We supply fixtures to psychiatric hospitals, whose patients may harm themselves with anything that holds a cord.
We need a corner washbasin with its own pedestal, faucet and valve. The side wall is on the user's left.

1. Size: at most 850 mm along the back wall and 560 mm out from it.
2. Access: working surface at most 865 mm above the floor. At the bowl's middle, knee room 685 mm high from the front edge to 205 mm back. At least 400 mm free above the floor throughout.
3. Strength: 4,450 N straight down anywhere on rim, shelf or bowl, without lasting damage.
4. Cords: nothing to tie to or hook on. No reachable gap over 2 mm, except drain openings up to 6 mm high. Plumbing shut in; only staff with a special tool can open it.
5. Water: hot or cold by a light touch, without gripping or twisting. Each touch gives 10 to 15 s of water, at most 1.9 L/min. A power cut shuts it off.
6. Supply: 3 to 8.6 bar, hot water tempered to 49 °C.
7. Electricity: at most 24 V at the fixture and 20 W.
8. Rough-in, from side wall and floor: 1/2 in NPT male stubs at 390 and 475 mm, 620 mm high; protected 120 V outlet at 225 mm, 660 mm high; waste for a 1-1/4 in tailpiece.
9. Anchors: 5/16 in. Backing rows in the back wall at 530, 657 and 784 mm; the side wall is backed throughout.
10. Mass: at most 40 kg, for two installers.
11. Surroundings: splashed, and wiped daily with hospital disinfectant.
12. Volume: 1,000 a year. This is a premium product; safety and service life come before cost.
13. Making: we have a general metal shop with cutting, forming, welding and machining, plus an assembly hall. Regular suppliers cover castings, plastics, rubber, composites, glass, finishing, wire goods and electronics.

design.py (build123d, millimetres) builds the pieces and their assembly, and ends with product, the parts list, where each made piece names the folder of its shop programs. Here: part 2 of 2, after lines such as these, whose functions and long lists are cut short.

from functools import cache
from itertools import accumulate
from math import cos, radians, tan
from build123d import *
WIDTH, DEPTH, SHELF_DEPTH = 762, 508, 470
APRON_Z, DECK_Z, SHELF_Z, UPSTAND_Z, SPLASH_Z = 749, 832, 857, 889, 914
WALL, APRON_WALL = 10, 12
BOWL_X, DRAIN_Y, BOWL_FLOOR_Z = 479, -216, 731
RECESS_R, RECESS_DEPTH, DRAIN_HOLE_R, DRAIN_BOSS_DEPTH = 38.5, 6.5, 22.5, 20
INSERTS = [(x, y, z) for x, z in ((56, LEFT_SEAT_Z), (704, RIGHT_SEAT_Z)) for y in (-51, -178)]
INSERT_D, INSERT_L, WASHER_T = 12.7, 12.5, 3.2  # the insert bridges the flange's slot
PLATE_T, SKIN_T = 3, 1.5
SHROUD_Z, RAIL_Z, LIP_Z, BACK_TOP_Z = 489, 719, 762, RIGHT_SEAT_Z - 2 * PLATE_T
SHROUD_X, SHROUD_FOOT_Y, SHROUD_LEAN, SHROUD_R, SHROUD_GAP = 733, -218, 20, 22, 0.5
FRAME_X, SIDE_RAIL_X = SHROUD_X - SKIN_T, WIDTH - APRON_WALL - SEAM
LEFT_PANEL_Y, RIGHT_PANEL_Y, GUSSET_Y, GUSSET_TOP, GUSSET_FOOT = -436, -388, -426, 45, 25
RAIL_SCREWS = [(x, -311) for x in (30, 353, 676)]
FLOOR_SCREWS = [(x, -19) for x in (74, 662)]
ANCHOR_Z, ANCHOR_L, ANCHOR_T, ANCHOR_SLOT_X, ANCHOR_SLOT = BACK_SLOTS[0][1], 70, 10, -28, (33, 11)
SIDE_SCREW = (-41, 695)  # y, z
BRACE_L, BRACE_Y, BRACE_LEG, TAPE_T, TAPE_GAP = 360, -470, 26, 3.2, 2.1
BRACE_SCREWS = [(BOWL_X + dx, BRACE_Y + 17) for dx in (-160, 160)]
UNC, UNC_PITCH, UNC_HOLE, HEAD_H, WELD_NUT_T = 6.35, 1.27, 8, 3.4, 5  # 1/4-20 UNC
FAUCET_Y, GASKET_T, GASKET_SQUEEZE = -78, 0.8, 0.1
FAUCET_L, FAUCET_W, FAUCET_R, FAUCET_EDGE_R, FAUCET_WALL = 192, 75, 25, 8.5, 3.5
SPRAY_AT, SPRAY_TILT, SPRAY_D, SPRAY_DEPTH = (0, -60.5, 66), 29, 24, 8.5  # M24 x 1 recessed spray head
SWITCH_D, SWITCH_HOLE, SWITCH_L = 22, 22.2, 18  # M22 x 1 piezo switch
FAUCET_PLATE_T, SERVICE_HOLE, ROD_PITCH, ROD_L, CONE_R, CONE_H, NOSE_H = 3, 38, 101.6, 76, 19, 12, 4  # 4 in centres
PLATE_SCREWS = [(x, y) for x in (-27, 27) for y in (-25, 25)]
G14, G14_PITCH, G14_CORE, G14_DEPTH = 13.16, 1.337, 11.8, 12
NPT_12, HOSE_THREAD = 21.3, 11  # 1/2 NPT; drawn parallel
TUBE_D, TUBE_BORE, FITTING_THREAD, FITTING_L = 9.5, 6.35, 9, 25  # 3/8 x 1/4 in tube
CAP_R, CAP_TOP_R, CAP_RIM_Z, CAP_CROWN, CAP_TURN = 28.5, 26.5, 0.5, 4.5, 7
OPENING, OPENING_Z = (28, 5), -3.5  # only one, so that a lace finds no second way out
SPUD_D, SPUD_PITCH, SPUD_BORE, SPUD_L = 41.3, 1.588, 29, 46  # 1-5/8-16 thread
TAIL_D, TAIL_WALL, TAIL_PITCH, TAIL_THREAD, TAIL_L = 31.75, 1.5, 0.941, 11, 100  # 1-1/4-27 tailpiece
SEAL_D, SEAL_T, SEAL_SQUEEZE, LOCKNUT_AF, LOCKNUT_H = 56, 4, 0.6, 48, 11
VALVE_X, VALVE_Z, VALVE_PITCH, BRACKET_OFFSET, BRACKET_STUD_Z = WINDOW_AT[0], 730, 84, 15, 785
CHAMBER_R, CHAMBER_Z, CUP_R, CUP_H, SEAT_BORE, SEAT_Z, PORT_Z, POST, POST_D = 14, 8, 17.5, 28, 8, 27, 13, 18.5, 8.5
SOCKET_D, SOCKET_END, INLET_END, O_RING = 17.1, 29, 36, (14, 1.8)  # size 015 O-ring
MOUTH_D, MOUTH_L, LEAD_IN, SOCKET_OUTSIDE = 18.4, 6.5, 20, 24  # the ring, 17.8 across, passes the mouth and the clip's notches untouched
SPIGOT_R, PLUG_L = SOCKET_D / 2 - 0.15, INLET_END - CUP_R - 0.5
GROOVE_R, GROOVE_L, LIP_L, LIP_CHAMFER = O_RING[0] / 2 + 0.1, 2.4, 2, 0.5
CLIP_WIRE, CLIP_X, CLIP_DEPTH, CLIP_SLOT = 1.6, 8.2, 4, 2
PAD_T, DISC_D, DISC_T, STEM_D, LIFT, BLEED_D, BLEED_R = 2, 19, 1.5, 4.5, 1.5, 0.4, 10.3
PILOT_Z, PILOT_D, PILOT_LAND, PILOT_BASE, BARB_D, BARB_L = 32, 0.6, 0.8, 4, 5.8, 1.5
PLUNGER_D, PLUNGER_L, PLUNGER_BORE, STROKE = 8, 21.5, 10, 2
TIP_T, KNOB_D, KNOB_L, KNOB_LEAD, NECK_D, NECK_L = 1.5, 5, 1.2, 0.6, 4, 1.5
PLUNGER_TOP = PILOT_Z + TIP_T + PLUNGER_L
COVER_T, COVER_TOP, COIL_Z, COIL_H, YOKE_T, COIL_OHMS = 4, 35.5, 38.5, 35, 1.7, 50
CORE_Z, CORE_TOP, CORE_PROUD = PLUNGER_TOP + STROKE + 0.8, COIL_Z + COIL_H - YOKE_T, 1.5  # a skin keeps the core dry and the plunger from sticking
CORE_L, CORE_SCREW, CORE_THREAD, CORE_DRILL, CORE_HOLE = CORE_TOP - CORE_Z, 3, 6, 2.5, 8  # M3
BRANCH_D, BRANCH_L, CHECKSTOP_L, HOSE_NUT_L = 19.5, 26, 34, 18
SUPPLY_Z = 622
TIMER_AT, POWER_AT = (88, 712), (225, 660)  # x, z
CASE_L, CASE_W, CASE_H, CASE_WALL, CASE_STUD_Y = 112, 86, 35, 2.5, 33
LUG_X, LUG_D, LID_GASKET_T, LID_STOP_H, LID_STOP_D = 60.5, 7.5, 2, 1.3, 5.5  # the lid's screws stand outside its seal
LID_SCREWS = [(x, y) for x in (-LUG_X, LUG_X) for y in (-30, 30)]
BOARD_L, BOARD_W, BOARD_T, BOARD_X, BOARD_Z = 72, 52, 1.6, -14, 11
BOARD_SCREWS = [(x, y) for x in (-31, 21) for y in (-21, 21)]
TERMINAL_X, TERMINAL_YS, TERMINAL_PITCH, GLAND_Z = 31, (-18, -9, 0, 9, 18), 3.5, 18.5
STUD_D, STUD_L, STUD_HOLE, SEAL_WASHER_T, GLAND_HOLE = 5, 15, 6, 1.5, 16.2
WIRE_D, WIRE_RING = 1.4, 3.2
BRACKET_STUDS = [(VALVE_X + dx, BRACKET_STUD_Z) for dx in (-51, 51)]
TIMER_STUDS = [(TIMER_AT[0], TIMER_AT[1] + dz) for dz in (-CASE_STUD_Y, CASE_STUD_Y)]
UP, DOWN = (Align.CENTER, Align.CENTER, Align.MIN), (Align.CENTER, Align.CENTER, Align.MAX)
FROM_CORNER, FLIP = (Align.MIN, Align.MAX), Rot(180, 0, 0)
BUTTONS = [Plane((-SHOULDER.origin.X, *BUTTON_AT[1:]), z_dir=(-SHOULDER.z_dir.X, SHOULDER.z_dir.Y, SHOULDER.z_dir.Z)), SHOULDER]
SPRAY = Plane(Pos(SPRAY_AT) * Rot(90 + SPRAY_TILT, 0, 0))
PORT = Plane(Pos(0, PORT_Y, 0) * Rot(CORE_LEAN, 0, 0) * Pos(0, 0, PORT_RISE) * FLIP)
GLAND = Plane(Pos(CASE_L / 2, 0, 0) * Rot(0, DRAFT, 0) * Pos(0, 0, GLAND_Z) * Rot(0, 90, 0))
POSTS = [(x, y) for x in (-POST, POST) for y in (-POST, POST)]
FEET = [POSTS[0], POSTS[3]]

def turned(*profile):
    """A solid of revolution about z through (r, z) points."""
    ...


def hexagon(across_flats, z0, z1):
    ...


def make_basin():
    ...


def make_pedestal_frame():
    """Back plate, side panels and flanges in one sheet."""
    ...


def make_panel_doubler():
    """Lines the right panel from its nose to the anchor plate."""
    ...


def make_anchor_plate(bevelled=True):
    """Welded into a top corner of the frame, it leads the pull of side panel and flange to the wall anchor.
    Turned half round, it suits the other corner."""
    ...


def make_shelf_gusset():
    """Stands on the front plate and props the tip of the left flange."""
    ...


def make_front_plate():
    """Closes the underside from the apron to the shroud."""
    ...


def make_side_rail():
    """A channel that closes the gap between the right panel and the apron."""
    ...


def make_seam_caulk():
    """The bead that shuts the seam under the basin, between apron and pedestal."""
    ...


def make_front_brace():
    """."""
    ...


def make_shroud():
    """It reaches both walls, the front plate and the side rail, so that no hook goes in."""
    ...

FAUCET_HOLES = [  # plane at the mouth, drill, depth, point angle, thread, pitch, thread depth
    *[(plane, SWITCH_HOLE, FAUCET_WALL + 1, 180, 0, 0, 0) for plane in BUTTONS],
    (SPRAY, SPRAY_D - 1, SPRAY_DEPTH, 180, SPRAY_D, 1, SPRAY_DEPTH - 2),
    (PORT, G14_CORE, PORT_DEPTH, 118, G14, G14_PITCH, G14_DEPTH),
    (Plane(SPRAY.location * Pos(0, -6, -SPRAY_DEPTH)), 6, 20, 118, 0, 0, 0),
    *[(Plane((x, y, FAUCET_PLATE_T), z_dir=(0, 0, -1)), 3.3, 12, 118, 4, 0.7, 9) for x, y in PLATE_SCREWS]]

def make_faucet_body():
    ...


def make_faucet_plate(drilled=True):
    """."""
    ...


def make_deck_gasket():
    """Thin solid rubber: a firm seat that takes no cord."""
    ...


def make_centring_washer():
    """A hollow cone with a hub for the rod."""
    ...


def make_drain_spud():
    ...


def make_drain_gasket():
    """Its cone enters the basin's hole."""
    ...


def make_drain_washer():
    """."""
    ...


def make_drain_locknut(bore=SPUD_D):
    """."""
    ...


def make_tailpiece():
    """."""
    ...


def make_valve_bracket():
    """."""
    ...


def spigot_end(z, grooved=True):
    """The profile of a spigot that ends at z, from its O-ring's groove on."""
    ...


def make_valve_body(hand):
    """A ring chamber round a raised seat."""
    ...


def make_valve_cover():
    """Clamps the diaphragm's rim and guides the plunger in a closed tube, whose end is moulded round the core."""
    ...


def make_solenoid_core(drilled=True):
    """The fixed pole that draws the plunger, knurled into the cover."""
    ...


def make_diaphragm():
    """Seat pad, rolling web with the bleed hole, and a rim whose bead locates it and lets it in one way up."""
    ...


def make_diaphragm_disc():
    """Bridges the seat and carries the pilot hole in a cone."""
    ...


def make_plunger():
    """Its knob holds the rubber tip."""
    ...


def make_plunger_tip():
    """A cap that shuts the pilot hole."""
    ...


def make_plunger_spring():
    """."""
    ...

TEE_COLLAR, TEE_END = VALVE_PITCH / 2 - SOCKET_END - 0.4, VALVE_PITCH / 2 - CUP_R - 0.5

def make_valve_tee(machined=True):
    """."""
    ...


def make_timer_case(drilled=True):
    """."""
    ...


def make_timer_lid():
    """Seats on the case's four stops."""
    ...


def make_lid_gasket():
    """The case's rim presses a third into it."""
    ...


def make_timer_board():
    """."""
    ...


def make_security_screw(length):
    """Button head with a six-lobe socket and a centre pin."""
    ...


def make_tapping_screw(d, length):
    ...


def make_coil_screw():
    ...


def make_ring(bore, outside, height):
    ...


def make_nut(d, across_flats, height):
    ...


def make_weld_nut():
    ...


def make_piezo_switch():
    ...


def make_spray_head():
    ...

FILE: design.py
def make_tube_fitting():
    """Male connector with its gripper nut; z = 0 at the port's face, on which the O-ring under its hexagon seals."""
    with BuildPart() as fitting:
        add([turned((0, -FITTING_THREAD), (G14 / 2, -FITTING_THREAD), (G14 / 2, 0), (8.7, 0), (8.7, 2), (G14 / 2, 2),
                    (G14 / 2, FITTING_L), (0, FITTING_L)), hexagon(17.5, 2, 8), hexagon(17.5, 10, FITTING_L)])
        with Locations((0, 0, FITTING_L)):
            CounterBoreHole(TUBE_BORE / 2, TUBE_D / 2, FITTING_L - 8)
    return fitting.part


def make_hose(path, outside, bore):
    with BuildPart() as hose:
        with BuildSketch(Plane(path @ 0, z_dir=path % 0)):
            Circle(outside / 2)
            Circle(bore / 2, mode=Mode.SUBTRACT)
        sweep(path=path)
    return hose.part


def make_supply_hose():
    """Hangs from the checkstop at z = 0 and loops to the rough-in in the wall."""
    wall = Plane((20, PLATE_T + BRACKET_OFFSET + PORT_Z, SUPPLY_Z - VALVE_Z + INLET_END + CHECKSTOP_L), z_dir=(0, -1, 0))
    ends = [Plane.XY.rotated((180, 0, 0)), wall]
    with BuildLine() as path:
        FilletPolyline((0, 0, -HOSE_THREAD), (0, 0, -125), (10, -110, -125), (20, -110, wall.origin.Z), wall.offset(HOSE_THREAD).origin, radius=40)
    with BuildPart() as hose:
        with Locations(*ends):
            add(hexagon(24, 0, HOSE_NUT_L))
            Cylinder(5, HOSE_NUT_L, align=UP, mode=Mode.SUBTRACT)
        add(make_hose(path.wire(), 12, 8))
        with Locations(*ends):
            Cylinder(NPT_12 / 2, HOSE_THREAD, align=UP, mode=Mode.SUBTRACT)
    return hose.part


def make_checkstop():
    """z = 0 at the valve's inlet, into which it plugs; the screwdriver stop faces -y."""
    shank, end = MOUTH_D / 2 - 0.15, -CHECKSTOP_L - HOSE_THREAD
    with BuildPart() as stop:
        add(turned((0, end), (NPT_12 / 2, end), (NPT_12 / 2, -2), (shank, -2), (shank, MOUTH_L), (SPIGOT_R, MOUTH_L + 1.5), *spigot_end(PLUG_L)))
        with Locations((0, 0, CLIP_DEPTH - CLIP_SLOT / 2)):
            add(make_ring(2 * CLIP_X - CLIP_WIRE - 0.2, MOUTH_D, CLIP_SLOT), mode=Mode.SUBTRACT)
        add(hexagon(25.4, 2 - CHECKSTOP_L, -2))
        with Locations(Plane.XZ.shift_origin((0, 0, -CHECKSTOP_L / 2))):
            add(turned((0, 0), (11, 0), (11, 18), (14, 18), (14, 28), (5, 28), (5, 33), (0, 33)))
            with Locations((0, 0, 33)):
                Box(10, 1.5, 2, align=DOWN, mode=Mode.SUBTRACT)
        Hole(4)
    return stop.part


def make_spring_clip():
    """Its legs lie in the inlet's notches and the checkstop's groove; their ends close behind the inlet."""
    leg = [(CLIP_X, -13), (CLIP_X, 10), (CLIP_X - 0.8, 11.5), (CLIP_X, 13.2)]
    with BuildPart() as clip:
        with BuildLine() as path:
            FilletPolyline(*[(-x, y) for x, y in leg[::-1]], *leg, radius=CLIP_WIRE)
        with BuildSketch(Plane(path.wire() @ 0, z_dir=path.wire() % 0)):
            Circle(CLIP_WIRE / 2)
        sweep()
    return clip.part


def make_coil():
    """In its steel yoke, with two spade terminals."""
    with BuildPart() as coil:
        Box(28, 28, COIL_H, align=UP)
        with Locations((0, 14, COIL_H - 10)), GridLocations(12, 0, 2, 1):
            Box(0.8, 16, 6.3)
        Cylinder(5.45, COIL_H - YOKE_T, align=UP, mode=Mode.SUBTRACT)
        Hole(CORE_SCREW / 2 + 0.2)
    return coil.part


def make_power_supply():
    """What stands out of the wall outlet."""
    with BuildPart() as power:
        Box(56, 75, 46, align=UP)
        fillet(power.edges().filter_by(Axis.Z), 6)
        with Locations((0, 28, 46)), GridLocations(12, 0, 2, 1):  # screw terminals
            Cylinder(3.5, 3, align=UP)
    return power.part


def make_gland():
    """Its rubber insert seals and grips each of ten wires."""
    with BuildPart() as gland:
        add([turned((0, -8), (8, -8), (8, 0), (7.6, 3.5), (7.6, 5.5), (10.6, 5.5), (10.6, 20), (7.6, 25), (0, 25)), hexagon(19, 0, 3.5)])
        with PolarLocations(WIRE_RING, 10, 18):
            Hole(WIRE_D / 2)
    return gland.part


if __name__ == "__main__":
    room = Pos(0, 0, HEAD_H - SHROUD_Z)  # the lowest screw heads lie at z = 0
    faucet = room * Pos(BOWL_X, FAUCET_Y, DECK_Z + GASKET_T - GASKET_SQUEEZE)
    rods = [room * Pos(BOWL_X + side * ROD_PITCH / 2, FAUCET_Y) for side in (-1, 1)]
    drain = room * Pos(BOWL_X, DRAIN_Y, BOWL_FLOOR_Z) * Rot(0, 0, CAP_TURN)
    seal = drain * Pos(0, 0, SEAL_SQUEEZE - DRAIN_BOSS_DEPTH - SEAL_T)
    back = lambda x, z, out=0: room * Pos(x, -out, z) * Rot(90, 0, 0)
    manifold = back(VALVE_X, VALVE_Z, PLATE_T + BRACKET_OFFSET)
    valves = [manifold * Pos(side * VALVE_PITCH / 2, 0, 0) for side in (-1, 1)]
    inlets = [valve * Pos(0, -INLET_END, PORT_Z) * Rot(-90, 0, 0) for valve in valves]
    fittings = [faucet * PORT.location, manifold * Pos(0, 0, PORT_Z + BRANCH_L)]
    timer = back(*TIMER_AT, PLATE_T)
    board, lid = timer * Pos(BOARD_X, 0, BOARD_Z), timer * Pos(0, 0, CASE_H + LID_STOP_H)
    power = back(*POWER_AT)
    clamped = [*[(room * Pos(x, y, RAIL_Z - SKIN_T) * FLIP, SKIN_T + PLATE_T) for x, y in RAIL_SCREWS],
               *[(room * Pos(x, y, SHROUD_Z) * FLIP, SKIN_T + PLATE_T) for x, y in FLOOR_SCREWS],
               (room * Pos(SHROUD_X, *SIDE_SCREW) * Rot(0, 90, 0), SKIN_T + PLATE_T),
               *[(room * Pos(x, y, LIP_Z - PLATE_T) * FLIP, 2 * PLATE_T) for x, y in BRACE_SCREWS]]  # screw's seat, sheets under it
    at = lambda place, x=0, y=0, z=0: (place * Pos(x, y, z)).position
    way = lambda place, *v: at(place, *v) - at(place)
    tube_path = FilletPolyline(at(fittings[1], z=8), at(fittings[1], z=72), at(room, BOWL_X - 35, -135, 682), at(fittings[0], z=210),
                               at(fittings[0], z=8), radius=32).wire()

    long_screw, short_screw, weld_nut = make_security_screw(19), make_security_screw(15.9), make_weld_nut()
    valve_screw, timer_screw, o_ring = make_tapping_screw(3.5, 13), make_tapping_screw(2.9, 9.5), Torus(sum(O_RING) / 2, O_RING[1] / 2)
    plate_screw = turned((0, 0), (4.48, 0), (2, -2.48), (2, -10), (0, -10))
    assembly = Compound(children=[
        room * make_basin(),  # Basin
        *[room * Pos(p) * make_ring(UNC, INSERT_D, INSERT_L) for p in INSERTS],  # Basin insert
        *[room * Pos(p) * Pos(0, 0, -PLATE_T - WASHER_T) * make_ring(7, 25.4, WASHER_T) for p in INSERTS],  # Basin washer
        *[room * Pos(p) * Pos(0, 0, -PLATE_T - WASHER_T) * FLIP * short_screw for p in INSERTS],  # Basin screw
        room * make_pedestal_frame(),  # Pedestal frame
        *[back(x, ANCHOR_Z, PLATE_T) * Rot(0, 0, turn) * make_anchor_plate() for x, turn in ((PLATE_T, 180), (FRAME_X - PLATE_T, 0))],  # Anchor plate
        room * make_panel_doubler(),  # Panel doubler
        room * make_front_plate(),  # Front plate
        back(PLATE_T, LIP_Z, -GUSSET_Y) * make_shelf_gusset(),  # Shelf gusset
        room * make_side_rail(),  # Side rail
        room * make_front_brace(),  # Front brace
        room * Pos(BOWL_X, BRACE_Y + 12.5, DECK_Z - WALL - TAPE_GAP) * Box(BRACE_L - 10, 12.7, TAPE_T, align=UP),  # Brace tape
        room * make_seam_caulk(),  # Seam caulk

        room * make_shroud(),  # Shroud
        *[place * long_screw for place, _ in clamped],  # Security screw

        *[place * Pos(0, 0, -grip) * FLIP * weld_nut for place, grip in clamped],  # Weld nut
        *[faucet * Pos(side * ROD_PITCH / 2, 0, FAUCET_PLATE_T) * weld_nut for side in (-1, 1)],  # Weld nut
        *[back(x, z) * Cylinder(STUD_D / 2, STUD_L, align=UP) for x, z in BRACKET_STUDS + TIMER_STUDS],  # Stud
        *[back(x, z, PLATE_T + SKIN_T) * make_nut(STUD_D, 8, 4.7) for x, z in BRACKET_STUDS],  # Stud nut
        *[back(x, z, PLATE_T + CASE_WALL + SEAL_WASHER_T) * make_nut(STUD_D, 8, 4.7) for x, z in TIMER_STUDS],  # Stud nut
        *[back(x, z, PLATE_T + CASE_WALL) * make_ring(STUD_D, 12, SEAL_WASHER_T) for x, z in TIMER_STUDS],  # Sealing washer
        faucet * make_faucet_body(),  # Faucet body
        faucet * make_faucet_plate(),  # Faucet plate
        *[faucet * Pos(x, y) * FLIP * plate_screw for x, y in PLATE_SCREWS],  # Plate screw
        room * Pos(BOWL_X, FAUCET_Y, DECK_Z) * make_deck_gasket(),  # Deck gasket
        *[faucet * plane.location * make_piezo_switch() for plane in BUTTONS],  # Piezo switch
        *[faucet * plane.offset(-FAUCET_WALL).location * FLIP * make_nut(SWITCH_D, 25, 3) for plane in BUTTONS],  # Switch nut
        faucet * SPRAY.location * make_spray_head(),  # Spray head
        *[place * make_tube_fitting() for place in fittings],  # Tube fitting
        Pos() * make_hose(tube_path, TUBE_D, TUBE_BORE),  # Faucet tube
        *[faucet * Pos(side * ROD_PITCH / 2, 0, FAUCET_PLATE_T + WELD_NUT_T + 2) * Cylinder(UNC / 2, ROD_L, align=DOWN) for side in (-1, 1)],  # Faucet rod
        *[rod * Pos(0, 0, DECK_Z - WALL) * make_centring_washer() for rod in rods],  # Centring washer
        *[rod * Pos(0, 0, DECK_Z - WALL - CONE_H - 1.6) * make_ring(6.6, 12.4, 1.6) for rod in rods],  # Lock washer
        *[rod * Pos(0, 0, DECK_Z - WALL - CONE_H - 1.6) * FLIP * make_nut(UNC, 11.1, 5.6) for rod in rods],  # Rod nut
        drain * make_drain_spud(),  # Drain spud
        seal * make_drain_gasket(),  # Drain gasket
        seal * Pos(0, 0, -SKIN_T) * make_drain_washer(),  # Drain washer
        seal * Pos(0, 0, -SKIN_T) * make_drain_locknut(),  # Drain locknut
        drain * Pos(0, 0, TAIL_THREAD - SPUD_L) * make_tailpiece(),  # Tailpiece
        room * make_valve_bracket(),  # Valve bracket
        valves[0] * make_valve_body(1),  # Hot valve body
        valves[1] * make_valve_body(-1),  # Cold valve body
        *[valve * make_diaphragm() for valve in valves],  # Diaphragm
        *[valve * Pos(0, 0, SEAT_Z + PAD_T) * make_diaphragm_disc() for valve in valves],  # Diaphragm disc
        *[valve * Pos(0, 0, PILOT_Z + TIP_T) * make_plunger() for valve in valves],  # Plunger
        *[valve * Pos(0, 0, PILOT_Z + TIP_T) * make_plunger_tip() for valve in valves],  # Plunger tip
        *[valve * Pos(0, 0, PLUNGER_TOP - PLUNGER_BORE) * make_plunger_spring() for valve in valves],  # Plunger spring
        *[valve * make_valve_cover() for valve in valves],  # Valve cover
        *[valve * Pos(0, 0, CORE_Z) * make_solenoid_core() for valve in valves],  # Solenoid core
        *[valve * Pos(0, 0, COIL_Z) * make_coil() for valve in valves],  # Solenoid coil
        *[valve * Pos(x, y, CUP_H + COVER_T) * valve_screw for valve in valves for x, y in POSTS],  # Valve screw
        *[valve * Pos(x, y, -SKIN_T) * FLIP * valve_screw for valve in valves for x, y in FEET],  # Valve screw
        *[valve * Pos(0, 0, COIL_Z + COIL_H) * make_coil_screw() for valve in valves],  # Coil screw
        manifold * Pos(0, 0, PORT_Z) * make_valve_tee(),  # Valve tee
        *[manifold * Pos(side * (TEE_END - LIP_L - GROOVE_L / 2), 0, PORT_Z) * Rot(0, 90, 0) * o_ring for side in (-1, 1)],  # O-ring
        *[inlet * Pos(0, 0, PLUG_L - LIP_L - GROOVE_L / 2) * o_ring for inlet in inlets],  # O-ring
        *[inlet * Pos(0, 0, CLIP_DEPTH) * make_spring_clip() for inlet in inlets],  # Spring clip
        *[inlet * make_checkstop() for inlet in inlets],  # Checkstop
        *[inlet * Pos(0, 0, -CHECKSTOP_L) * make_supply_hose() for inlet in inlets],  # Supply hose
        timer * make_timer_case(),  # Timer case
        board * make_timer_board(),  # Timer board
        *[board * Pos(x, y, BOARD_T) * timer_screw for x, y in BOARD_SCREWS],  # Board screw
        lid * Pos(0, 0, -LID_GASKET_T) * make_lid_gasket(),  # Lid gasket
        lid * make_timer_lid(),  # Timer lid
        *[lid * Pos(x, y, SKIN_T) * timer_screw for x, y in LID_SCREWS],  # Lid screw
        timer * GLAND.location * make_gland(),  # Cable gland
        timer * GLAND.offset(-CASE_WALL).location * FLIP * make_nut(16, 22, 5),  # Gland nut
        power * make_power_supply(),  # Power supply
    ])

    def made(name, material, finish, *threads, **more):
        return {name: {"folder": name.lower().replace(" ", "_"), "material": material, "finish": finish, **more}
                | ({"threads": list(threads)} if threads else {})}

    def bought(name, what, material, finish, *threads, **more):
        return {name: {"bought": what, "material": material, "finish": finish, **more} | ({"threads": list(threads)} if threads else {})}

    def thread(male, d, pitch, z0, z1, place=Pos()):
        return {"male": male, "d": d, "pitch": pitch, "from": at(place, z=z0), "to": at(place, z=z1)}

    def copies(name, *numbers):
        return [f"{name}-{k}" for k in numbers]

    def put(names, source, travel):
        return {"put": [names] if isinstance(names, str) else names, "from": source, "travel": travel}

    STEEL, BRASS, VALVE_PLASTIC, EPDM = "stainless steel 304", "brass C360", "PPS-GF40", "rubber EPDM"
    BRIGHT, BLACK = "stainless steel", "black plastic"
    TOP, BELOW, FRONT, BEHIND, LEFT, RIGHT = (0, 0, 1), (0, 0, -1), (0, -1, 0), (0, 1, 0), (-1, 0, 0), (1, 0, 0)
    SIDES = ((1, "hot"), (2, "cold"))

    # Five pairs of wires, which dip below the gland and shed drips: power supply, two coils, two switches
    # The switches' leads part at quick-connect terminals under the deck; drawn unbroken
    leads = []
    for k, terminal_y in enumerate(TERMINAL_YS):
        side = 1 if k in (2, 4) else -1
        for pole in (-1, 1):
            lane = timer * GLAND.location * Rot(0, 0, 72 * k + 18 * pole) * Pos(WIRE_RING, 0, 0)
            run = [(at(board, TERMINAL_X + 3, terminal_y + pole * TERMINAL_PITCH / 2, BOARD_T + 3), RIGHT),
                   (at(lane, z=-10), way(lane, 0, 0, 1)), (at(lane, z=27), way(lane, 0, 0, 1)),
                   (at(lane, z=36) + (0, -20, -30), FRONT), (at(lane, z=42) + (0, -42, 0), TOP)]
            if k == 0:
                run += [(at(power, 6 * pole, 45, 51), BELOW), (at(power, 6 * pole, 28, 49), BELOW)]
            elif k < 3:
                run += [(at(room, 260, -50 - 5 * k, 762 + 2 * pole), RIGHT), (at(valves[k - 1], 6 * pole, 22, COIL_Z + COIL_H - 10), BELOW)]
            else:
                button = faucet * BUTTONS[k - 3].location
                run += [(at(room, 260, -40, 780 + 4 * k + pole), RIGHT), (at(room, 440, -50, 776 + 4 * k + pole), RIGHT),
                        (at(faucet, 7 * side + 1.5 * pole, 9, -16), TOP), (at(faucet, 7 * side + 1.5 * pole, 9, 5), TOP),
                        (at(faucet, 40 * side, 3 * pole - 2, 17), (side, 0, 0)), (at(button, 0, 3 * pole, -SWITCH_L), way(button, 0, 0, 1))]
            leads.append({"d": WIRE_D, "finish": "red plastic" if pole > 0 else BLACK, "through": [["frame", *point] for point in run]})

    valve_steps = [{"group": f"{name} valve", "steps": [
        {"put": [f"{name.title()} valve body-1"]},
        {"group": f"{name} diaphragm", "steps": [{"put": [f"Diaphragm-{k}"]}, put(f"Diaphragm disc-{k}", FRONT, 10)]},
        put(f"@{name} diaphragm", FRONT, 15),
        {"group": f"{name} plunger", "steps": [{"put": [f"Plunger-{k}"]}, put(f"Plunger tip-{k}", BEHIND, 10)]},
        put(f"@{name} plunger", FRONT, 10), put(f"Plunger spring-{k}", FRONT, 20),
        {"group": f"{name} cover", "steps": [{"put": [f"Solenoid core-{k}"]}, put(f"Valve cover-{k}", BEHIND, 20)]},
        put(f"@{name} cover", FRONT, 45), put(copies("Valve screw", *range(4 * k - 3, 4 * k + 1)), FRONT, 45),
        put(f"Solenoid coil-{k}", FRONT, 40), put(f"Coil screw-{k}", FRONT, 15),
        {"group": f"{name} checkstop", "steps": [{"put": [f"Checkstop-{k}"]}, put(f"O-ring-{k + 2}", TOP, 10)]},
        put(f"@{name} checkstop", BELOW, 25), put(f"Spring clip-{k}", FRONT, 30), put(f"Supply hose-{k}", BELOW, 20)]} for k, name in SIDES]

    product = {
        "name": "Ligature-resistant corner lavatory with two-button faucet",
        "yearly": 1000,
        "stands": False,
        "mounted": ["Pedestal frame-1", "Power supply-1"],  # 14 anchors in both walls, the top corner two through the anchor plates
        "pieces": {
            **made("Basin", "melamine", "#ecebe6 plastic"),
            **made("Pedestal frame", STEEL, BRIGHT), **made("Front plate", STEEL, BRIGHT), **made("Side rail", STEEL, BRIGHT),
            **made("Anchor plate", STEEL, BRIGHT), **made("Shelf gusset", STEEL, BRIGHT), **made("Front brace", STEEL, BRIGHT),
            **made("Shroud", STEEL, BRIGHT), **made("Valve bracket", STEEL, BRIGHT), **made("Panel doubler", STEEL, BRIGHT),
            **made("Faucet body", "phosphor bronze", "chrome",  # lead-free, for drinking water
                   *[thread(False, d, pitch, 0, -depth, plane.location) for plane, _, _, _, d, pitch, depth in FAUCET_HOLES if d]),
            **made("Faucet plate", STEEL, BRIGHT), **made("Deck gasket", EPDM, "black rubber"),
            **made("Centring washer", "PA6-GF30", BLACK),
            **made("Drain spud", BRASS, "chrome", thread(True, SPUD_D, SPUD_PITCH, -SPUD_L, -DRAIN_BOSS_DEPTH),
                   thread(False, TAIL_D, TAIL_PITCH, -SPUD_L, TAIL_THREAD - SPUD_L)),
            **made("Drain gasket", EPDM, "black rubber"), **made("Drain washer", STEEL, BRIGHT),
            **made("Drain locknut", "brass CC754S", "brass", thread(False, SPUD_D, SPUD_PITCH, -LOCKNUT_H, 0)),
            **made("Tailpiece", "brass C260", "chrome", thread(True, TAIL_D, TAIL_PITCH, -TAIL_THREAD, 0)),
            **made("Hot valve body", VALVE_PLASTIC, BLACK), **made("Cold valve body", VALVE_PLASTIC, BLACK),
            **made("Valve cover", VALVE_PLASTIC, BLACK), **made("Valve tee", VALVE_PLASTIC, BLACK),
            **made("Diaphragm", EPDM, "black rubber"), **made("Diaphragm disc", "acetal (POM)", "white plastic"),
            **made("Plunger", "stainless steel 430", BRIGHT), **made("Plunger tip", EPDM, "black rubber"), **made("Plunger spring", STEEL, BRIGHT),
            **made("Solenoid core", "stainless steel 430", BRIGHT, thread(False, CORE_SCREW, 0.5, CORE_L, CORE_L - CORE_THREAD)),
            **made("Timer case", "ABS V0", "grey plastic"), **made("Timer lid", STEEL, BRIGHT),
            **made("Lid gasket", "foam", "black rubber"),  # closed-cell EPDM
            **made("Timer board", "FR4", "green plastic"),
            **bought("Basin insert", "knurled insert 1/4-20, 1/2 in across, 1/2 in long", BRASS, "brass", thread(False, UNC, UNC_PITCH, 0, INSERT_L)),
            **bought("Basin washer", "thick fender washer 1/4 x 1 x 1/8 in", STEEL, BRIGHT),
            **bought("Basin screw", "pinned T27 button screw 1/4-20 x 5/8 in", STEEL, BRIGHT, thread(True, UNC, UNC_PITCH, 0, -15.9)),
            **bought("Security screw", "pinned T27 button screw 1/4-20 x 3/4 in", STEEL, BRIGHT, thread(True, UNC, UNC_PITCH, 0, -19)),
            **bought("Weld nut", "tab weld nut 1/4-20", STEEL, BRIGHT, thread(False, UNC, UNC_PITCH, 0, WELD_NUT_T)),
            **bought("Brace tape", "double-sided foam tape 1/2 x 1/8 in", "foam", "grey plastic"),
            **bought("Seam caulk", "pick-resistant polyurethane caulk", "TPU", "#ecebe6 plastic"),
            **bought("Sealing washer", "bonded sealing washer M5, stainless steel with an EPDM lip", STEEL, BRIGHT),
            **bought("Faucet rod", "threaded rod 1/4-20 x 3 in", STEEL, BRIGHT, thread(True, UNC, UNC_PITCH, 0, -ROD_L)),
            **bought("Lock washer", "split lock washer 1/4 in", STEEL, BRIGHT),
            **bought("Rod nut", "hex nut 1/4-20", STEEL, BRIGHT, thread(False, UNC, UNC_PITCH, 0, 5.6)),
            **bought("Piezo switch", "piezo switch 22 mm, normally open, 24 V 0.2 A, IP68", "stainless steel 316", BRIGHT,
                     thread(True, SWITCH_D, 1, -1, -SWITCH_L), grams=25),
            **bought("Switch nut", "panel nut M22 x 1", STEEL, BRIGHT, thread(False, SWITCH_D, 1, 0, 3)),
            **bought("Spray head", "recessed spray head M24 x 1, 1.9 L/min, with its seal", "acetal (POM)", "grey plastic",
                     thread(True, SPRAY_D, 1, -0.5, 2.5 - SPRAY_DEPTH)),
            **bought("Tube fitting", "compression connector 3/8 in tube x G1/4, with its O-ring and tube support, 10 bar", "PP", "white plastic",
                     thread(True, G14, G14_PITCH, 0, -FITTING_THREAD)),
            **bought("Faucet tube", "nylon 12 tube 3/8 x 1/4 in for drinking water, 10 bar at 60 C", "PA12", "white plastic", flexible=True),
            **bought("Checkstop", "screwdriver checkstop with 60-mesh screen, 1/2 NPT x plug-in spigot, 10 bar", VALVE_PLASTIC, BLACK,
                     thread(True, NPT_12, 1.814, -CHECKSTOP_L, -CHECKSTOP_L - HOSE_THREAD)),
            **bought("Spring clip", "wire spring clip 1.6 mm for plug-in joints", "stainless spring steel 301", BRIGHT, flexible=True),
            **bought("Supply hose", "braided supply hose, 1/2 in female pipe thread, 10 bar", STEEL, BRIGHT,
                     thread(False, NPT_12, 1.814, 0, -HOSE_THREAD), grams=110),
            **bought("Solenoid coil", f"solenoid coil in a steel yoke, for 20 V DC, 8 W, {COIL_OHMS} ohm", "PBT-GF30", BLACK, grams=85),
            **bought("Power supply", "plug-in class 2 supply 120 V to regulated 20 V DC 1.5 A, fused", "ABS V0", BLACK, grams=600),  # on a GFCI outlet
            **bought("Gland nut", "gland locknut M16 x 1.5", "PA6", "grey plastic", thread(False, 16, 1.5, 0, 5)),
            **{name: {"bought": what, "material": STEEL, "finish": BRIGHT} for name, what in {
                "Stud nut": "ISO4032 M5", "Plate screw": "ISO10642 M4x10", "Valve screw": "TAPPING 3.5x13",
                "Coil screw": "ISO7045 M3x6", "Board screw": "TAPPING 2.9x9.5", "Lid screw": "TAPPING 2.9x9.5"}.items()},
            **bought("Stud", f"STUD M5x{STUD_L}", "stainless steel 420", BRIGHT),  # hardened, to clinch in stainless sheet
            **bought("Cable gland", f"cable gland M16 x 1.5, IP68, with an insert for ten {WIRE_D} mm wires", "PA6", BLACK, thread(True, 16, 1.5, 0, -8)),
            "O-ring": {"bought": "ORING 14x1.8", "material": EPDM}},
        "bodies": {"frame": [], **{f"{name} plunger": [f"Plunger-{k}", f"Plunger tip-{k}"] for k, name in SIDES},
                   **{f"{name} diaphragm": [f"Diaphragm-{k}", f"Diaphragm disc-{k}"] for k, name in SIDES}},
        "joins": [*[[sheet, "Pedestal frame-1", "weld"] for sheet in
                    ("Panel doubler-1", "Front plate-1", "Side rail-1", "Shelf gusset-1", *copies("Anchor plate", 1, 2))],
                  ["Shelf gusset-1", "Front plate-1", "weld"],  # all TIG welds
                  *[[f"Weld nut-{k + 1}", f"{sheet}-1", "weld"] for k, sheet in
                    enumerate(3 * ["Front plate"] + 3 * ["Pedestal frame"] + 2 * ["Front brace"] + 2 * ["Faucet plate"])],  # projection welds
                  *[[stud, "Pedestal frame-1", "press"] for stud in copies("Stud", 1, 2, 3, 4)],
                  *[[insert, "Basin-1", "glue"] for insert in copies("Basin insert", 1, 2, 3, 4)],
                  ["Brace tape-1", "Front brace-1", "glue"], ["Brace tape-1", "Basin-1", "glue"], ["Seam caulk-1", "Basin-1", "glue"],
                  *[[f"Valve cover-{k}", f"Solenoid core-{k}", "overmould"] for k, _ in SIDES],
                  *[["Faucet tube-1", fitting, "crimp"] for fitting in copies("Tube fitting", 1, 2)],  # compression nuts close their grippers
                  ["Drain spud-1", "Basin-1", "glue"],  # bedded in silicone
                  *[[*pair, "snap"] for k, name in SIDES for pair in (
                      (f"Diaphragm disc-{k}", f"Diaphragm-{k}"), (f"Plunger tip-{k}", f"Plunger-{k}"), (f"Spring clip-{k}", f"{name.title()} valve body-1"))]],

        "joints": [joint for k, name in SIDES for joint in (  # the coil pulls the plunger through the tube's wall; water lifts the diaphragm
            {"name": f"{name} pilot", "type": "slide", "on": "frame", "moves": f"{name} plunger", "at": at(valves[k - 1], z=PILOT_Z),
             "axis": FRONT, "range": [0, STROKE]},
            {"name": f"{name} valve", "type": "slide", "on": "frame", "moves": f"{name} diaphragm", "at": at(valves[k - 1], z=SEAT_Z),
             "axis": FRONT, "range": [0, LIFT], "after": {f"{name} pilot": STROKE}, "holds_by": "load"})],

        "stops": [stop for k, name in SIDES for stop in (
            {"joint": f"{name} pilot", "at": 0, "between": [f"Plunger tip-{k}", f"Diaphragm disc-{k}"]},
            {"joint": f"{name} pilot", "at": STROKE, "between": [f"Plunger-{k}", f"Valve cover-{k}"]},
            {"joint": f"{name} valve", "at": 0, "between": [f"Diaphragm-{k}", f"{name.title()} valve body-1"]},
            {"joint": f"{name} valve", "at": LIFT, "between": [f"Diaphragm disc-{k}", f"Valve cover-{k}"]})],
        "springs": [{"copy": f"Plunger spring-{k}", "from": [f"{name} plunger", at(valves[k - 1], z=PLUNGER_TOP - PLUNGER_BORE)],
                     "to": ["frame", at(valves[k - 1], z=PLUNGER_TOP + STROKE)]} for k, name in SIDES],
        "bends": [[f"Diaphragm-{k}", f"Valve cover-{k}"] for k, _ in SIDES],  # the rim is clamped and only the middle lifts
        "cables": leads,
        "order": [
            {"put": ["Pedestal frame-1"]}, put(copies("Anchor plate", 1, 2), FRONT, 20),
            put(copies("Weld nut", 4, 5), TOP, 20), put("Weld nut-6", LEFT, 20), put("Panel doubler-1", LEFT, 20),
            {"group": "front plate", "steps": [{"put": ["Front plate-1"]}, put(copies("Weld nut", 1, 2, 3), TOP, 20)]},
            put("@front plate", FRONT, 250), put("Shelf gusset-1", FRONT, 40), put("Side rail-1", RIGHT, 30), put(copies("Stud", 1, 2, 3, 4), BEHIND, 20),
            *valve_steps,
            {"group": "valves", "steps": [
                {"put": ["Valve tee-1"]}, put("O-ring-1", LEFT, 10), put("O-ring-2", RIGHT, 10), put("Tube fitting-2", FRONT, 20),
                put("@hot valve", LEFT, 40), put("@cold valve", RIGHT, 40), put("Valve bracket-1", BEHIND, 40),
                put(copies("Valve screw", 9, 10, 11, 12), BEHIND, 20)]},
            put("@valves", FRONT, 40), put(copies("Stud nut", 1, 2), FRONT, 20),
            {"group": "timer", "steps": [
                {"put": ["Timer case-1"]}, put("Cable gland-1", way(timer * GLAND.location, 0, 0, 1), 20),
                put("Gland nut-1", way(timer * GLAND.location, 0, 0, -1), 10), put("Timer board-1", FRONT, 40),
                put(copies("Board screw", 1, 2, 3, 4), FRONT, 40)]},
            put("@timer", FRONT, 40), put(copies("Sealing washer", 1, 2), FRONT, 40), put(copies("Stud nut", 3, 4), FRONT, 40),
            put("Lid gasket-1", FRONT, 10), put("Timer lid-1", FRONT, 10),
            put(copies("Lid screw", 1, 2, 3, 4), FRONT, 15), put("Power supply-1", FRONT, 40),
            {"group": "brace", "steps": [{"put": ["Front brace-1"]}, put(copies("Weld nut", 7, 8), BEHIND, 30), put("Brace tape-1", TOP, 10)]},
            put("@brace", TOP, 30), put(copies("Security screw", 7, 8), BELOW, 25),
            {"group": "faucet plate", "steps": [{"put": ["Faucet plate-1"]}, put(copies("Weld nut", 9, 10), TOP, 10)]},
            {"group": "faucet", "steps": [
                {"put": ["Faucet body-1"]},
                *[step for k, plane in enumerate(BUTTONS, 1) for step in (put(f"Piezo switch-{k}", plane.z_dir, 25),
                                                                          put(f"Switch nut-{k}", -plane.z_dir, 60))],
                put("Spray head-1", SPRAY.z_dir, 15), put("Tube fitting-1", PORT.z_dir, 70),
                put("Faucet tube-1", PORT.z_dir, 70),  # its nut is made up in the open body; the limp tube then passes plate, gasket and deck
                put("@faucet plate", BELOW, 15),
                put(copies("Plate screw", 1, 2, 3, 4), BELOW, 15), put(copies("Faucet rod", 1, 2), BELOW, 15), put("Deck gasket-1", BELOW, 75)]},
            {"group": "basin", "steps": [
                {"put": ["Basin-1"]}, put(copies("Basin insert", 1, 2, 3, 4), BELOW, 20), put("Drain spud-1", TOP, 150),
                *[put(f"{name}-1", BELOW, 40) for name in ("Drain gasket", "Drain washer", "Drain locknut", "Tailpiece")],
                put("@faucet", TOP, 90), *[put(copies(name, 1, 2), BELOW, 70) for name in ("Centring washer", "Lock washer", "Rod nut")]]},
            put("@basin", TOP, 320), *[{"put": copies(name, 1, 2, 3, 4), "path": [(0, 0, -20), (0, -20, 0), (0, 0, -340)]} for name in ("Basin washer", "Basin screw")],
            {"put": ["Seam caulk-1"], "in_place": "poured"},
            put("Shroud-1", BELOW, 240), put(copies("Security screw", 1, 2, 3, 4, 5), BELOW, 25), put("Security screw-6", RIGHT, 25)],
        "show": [{"move": {f"{name} pilot": pilot, f"{name} valve": valve}, "seconds": seconds} for _, name in SIDES
                 for pilot, valve, seconds in ((STROKE, 0, 0.4), (STROKE, LIFT, 1.2), (LIFT, LIFT, 0.3), (0, 0, 1.1))],
        "carries": [{"on": ["Basin-1"], "newtons": 4450}],
        "spec": {"size": [WIDTH, DEPTH, None], "volts": 20, "watts": 17, "use": "wet",
                 "mates": [["Supply hose-1", "1/2 NPT"], ["Supply hose-2", "1/2 NPT"]],
                 "work": [{"drive": f"{name} pilot", "by": "motor", "out": f"{name} pilot", "travel": STROKE, "newtons": 0.8, "rated": 2.2}
                          for _, name in SIDES],
                 "loads": [{"in": f"{name.title()} valve body-1", "bar": 8.6} for _, name in SIDES],  # the hot supply comes tempered
                 "flows": [*[{"of": "water", "bar": 8.6, "in": at(inlets[k - 1], z=-CHECKSTOP_L), "out": at(faucet * SPRAY.location, z=-5), "bore": 4,
                              "open": {f"{name} pilot": STROKE, f"{name} valve": LIFT}, "shut": {f"{name} pilot": 0, f"{name} valve": 0}}
                             for k, name in SIDES],
                           {"of": "water", "bar": 0, "in": at(drain, 0, 2 - CAP_TOP_R, OPENING_Z), "out": at(drain, z=-TAIL_L), "bore": 4}]}}
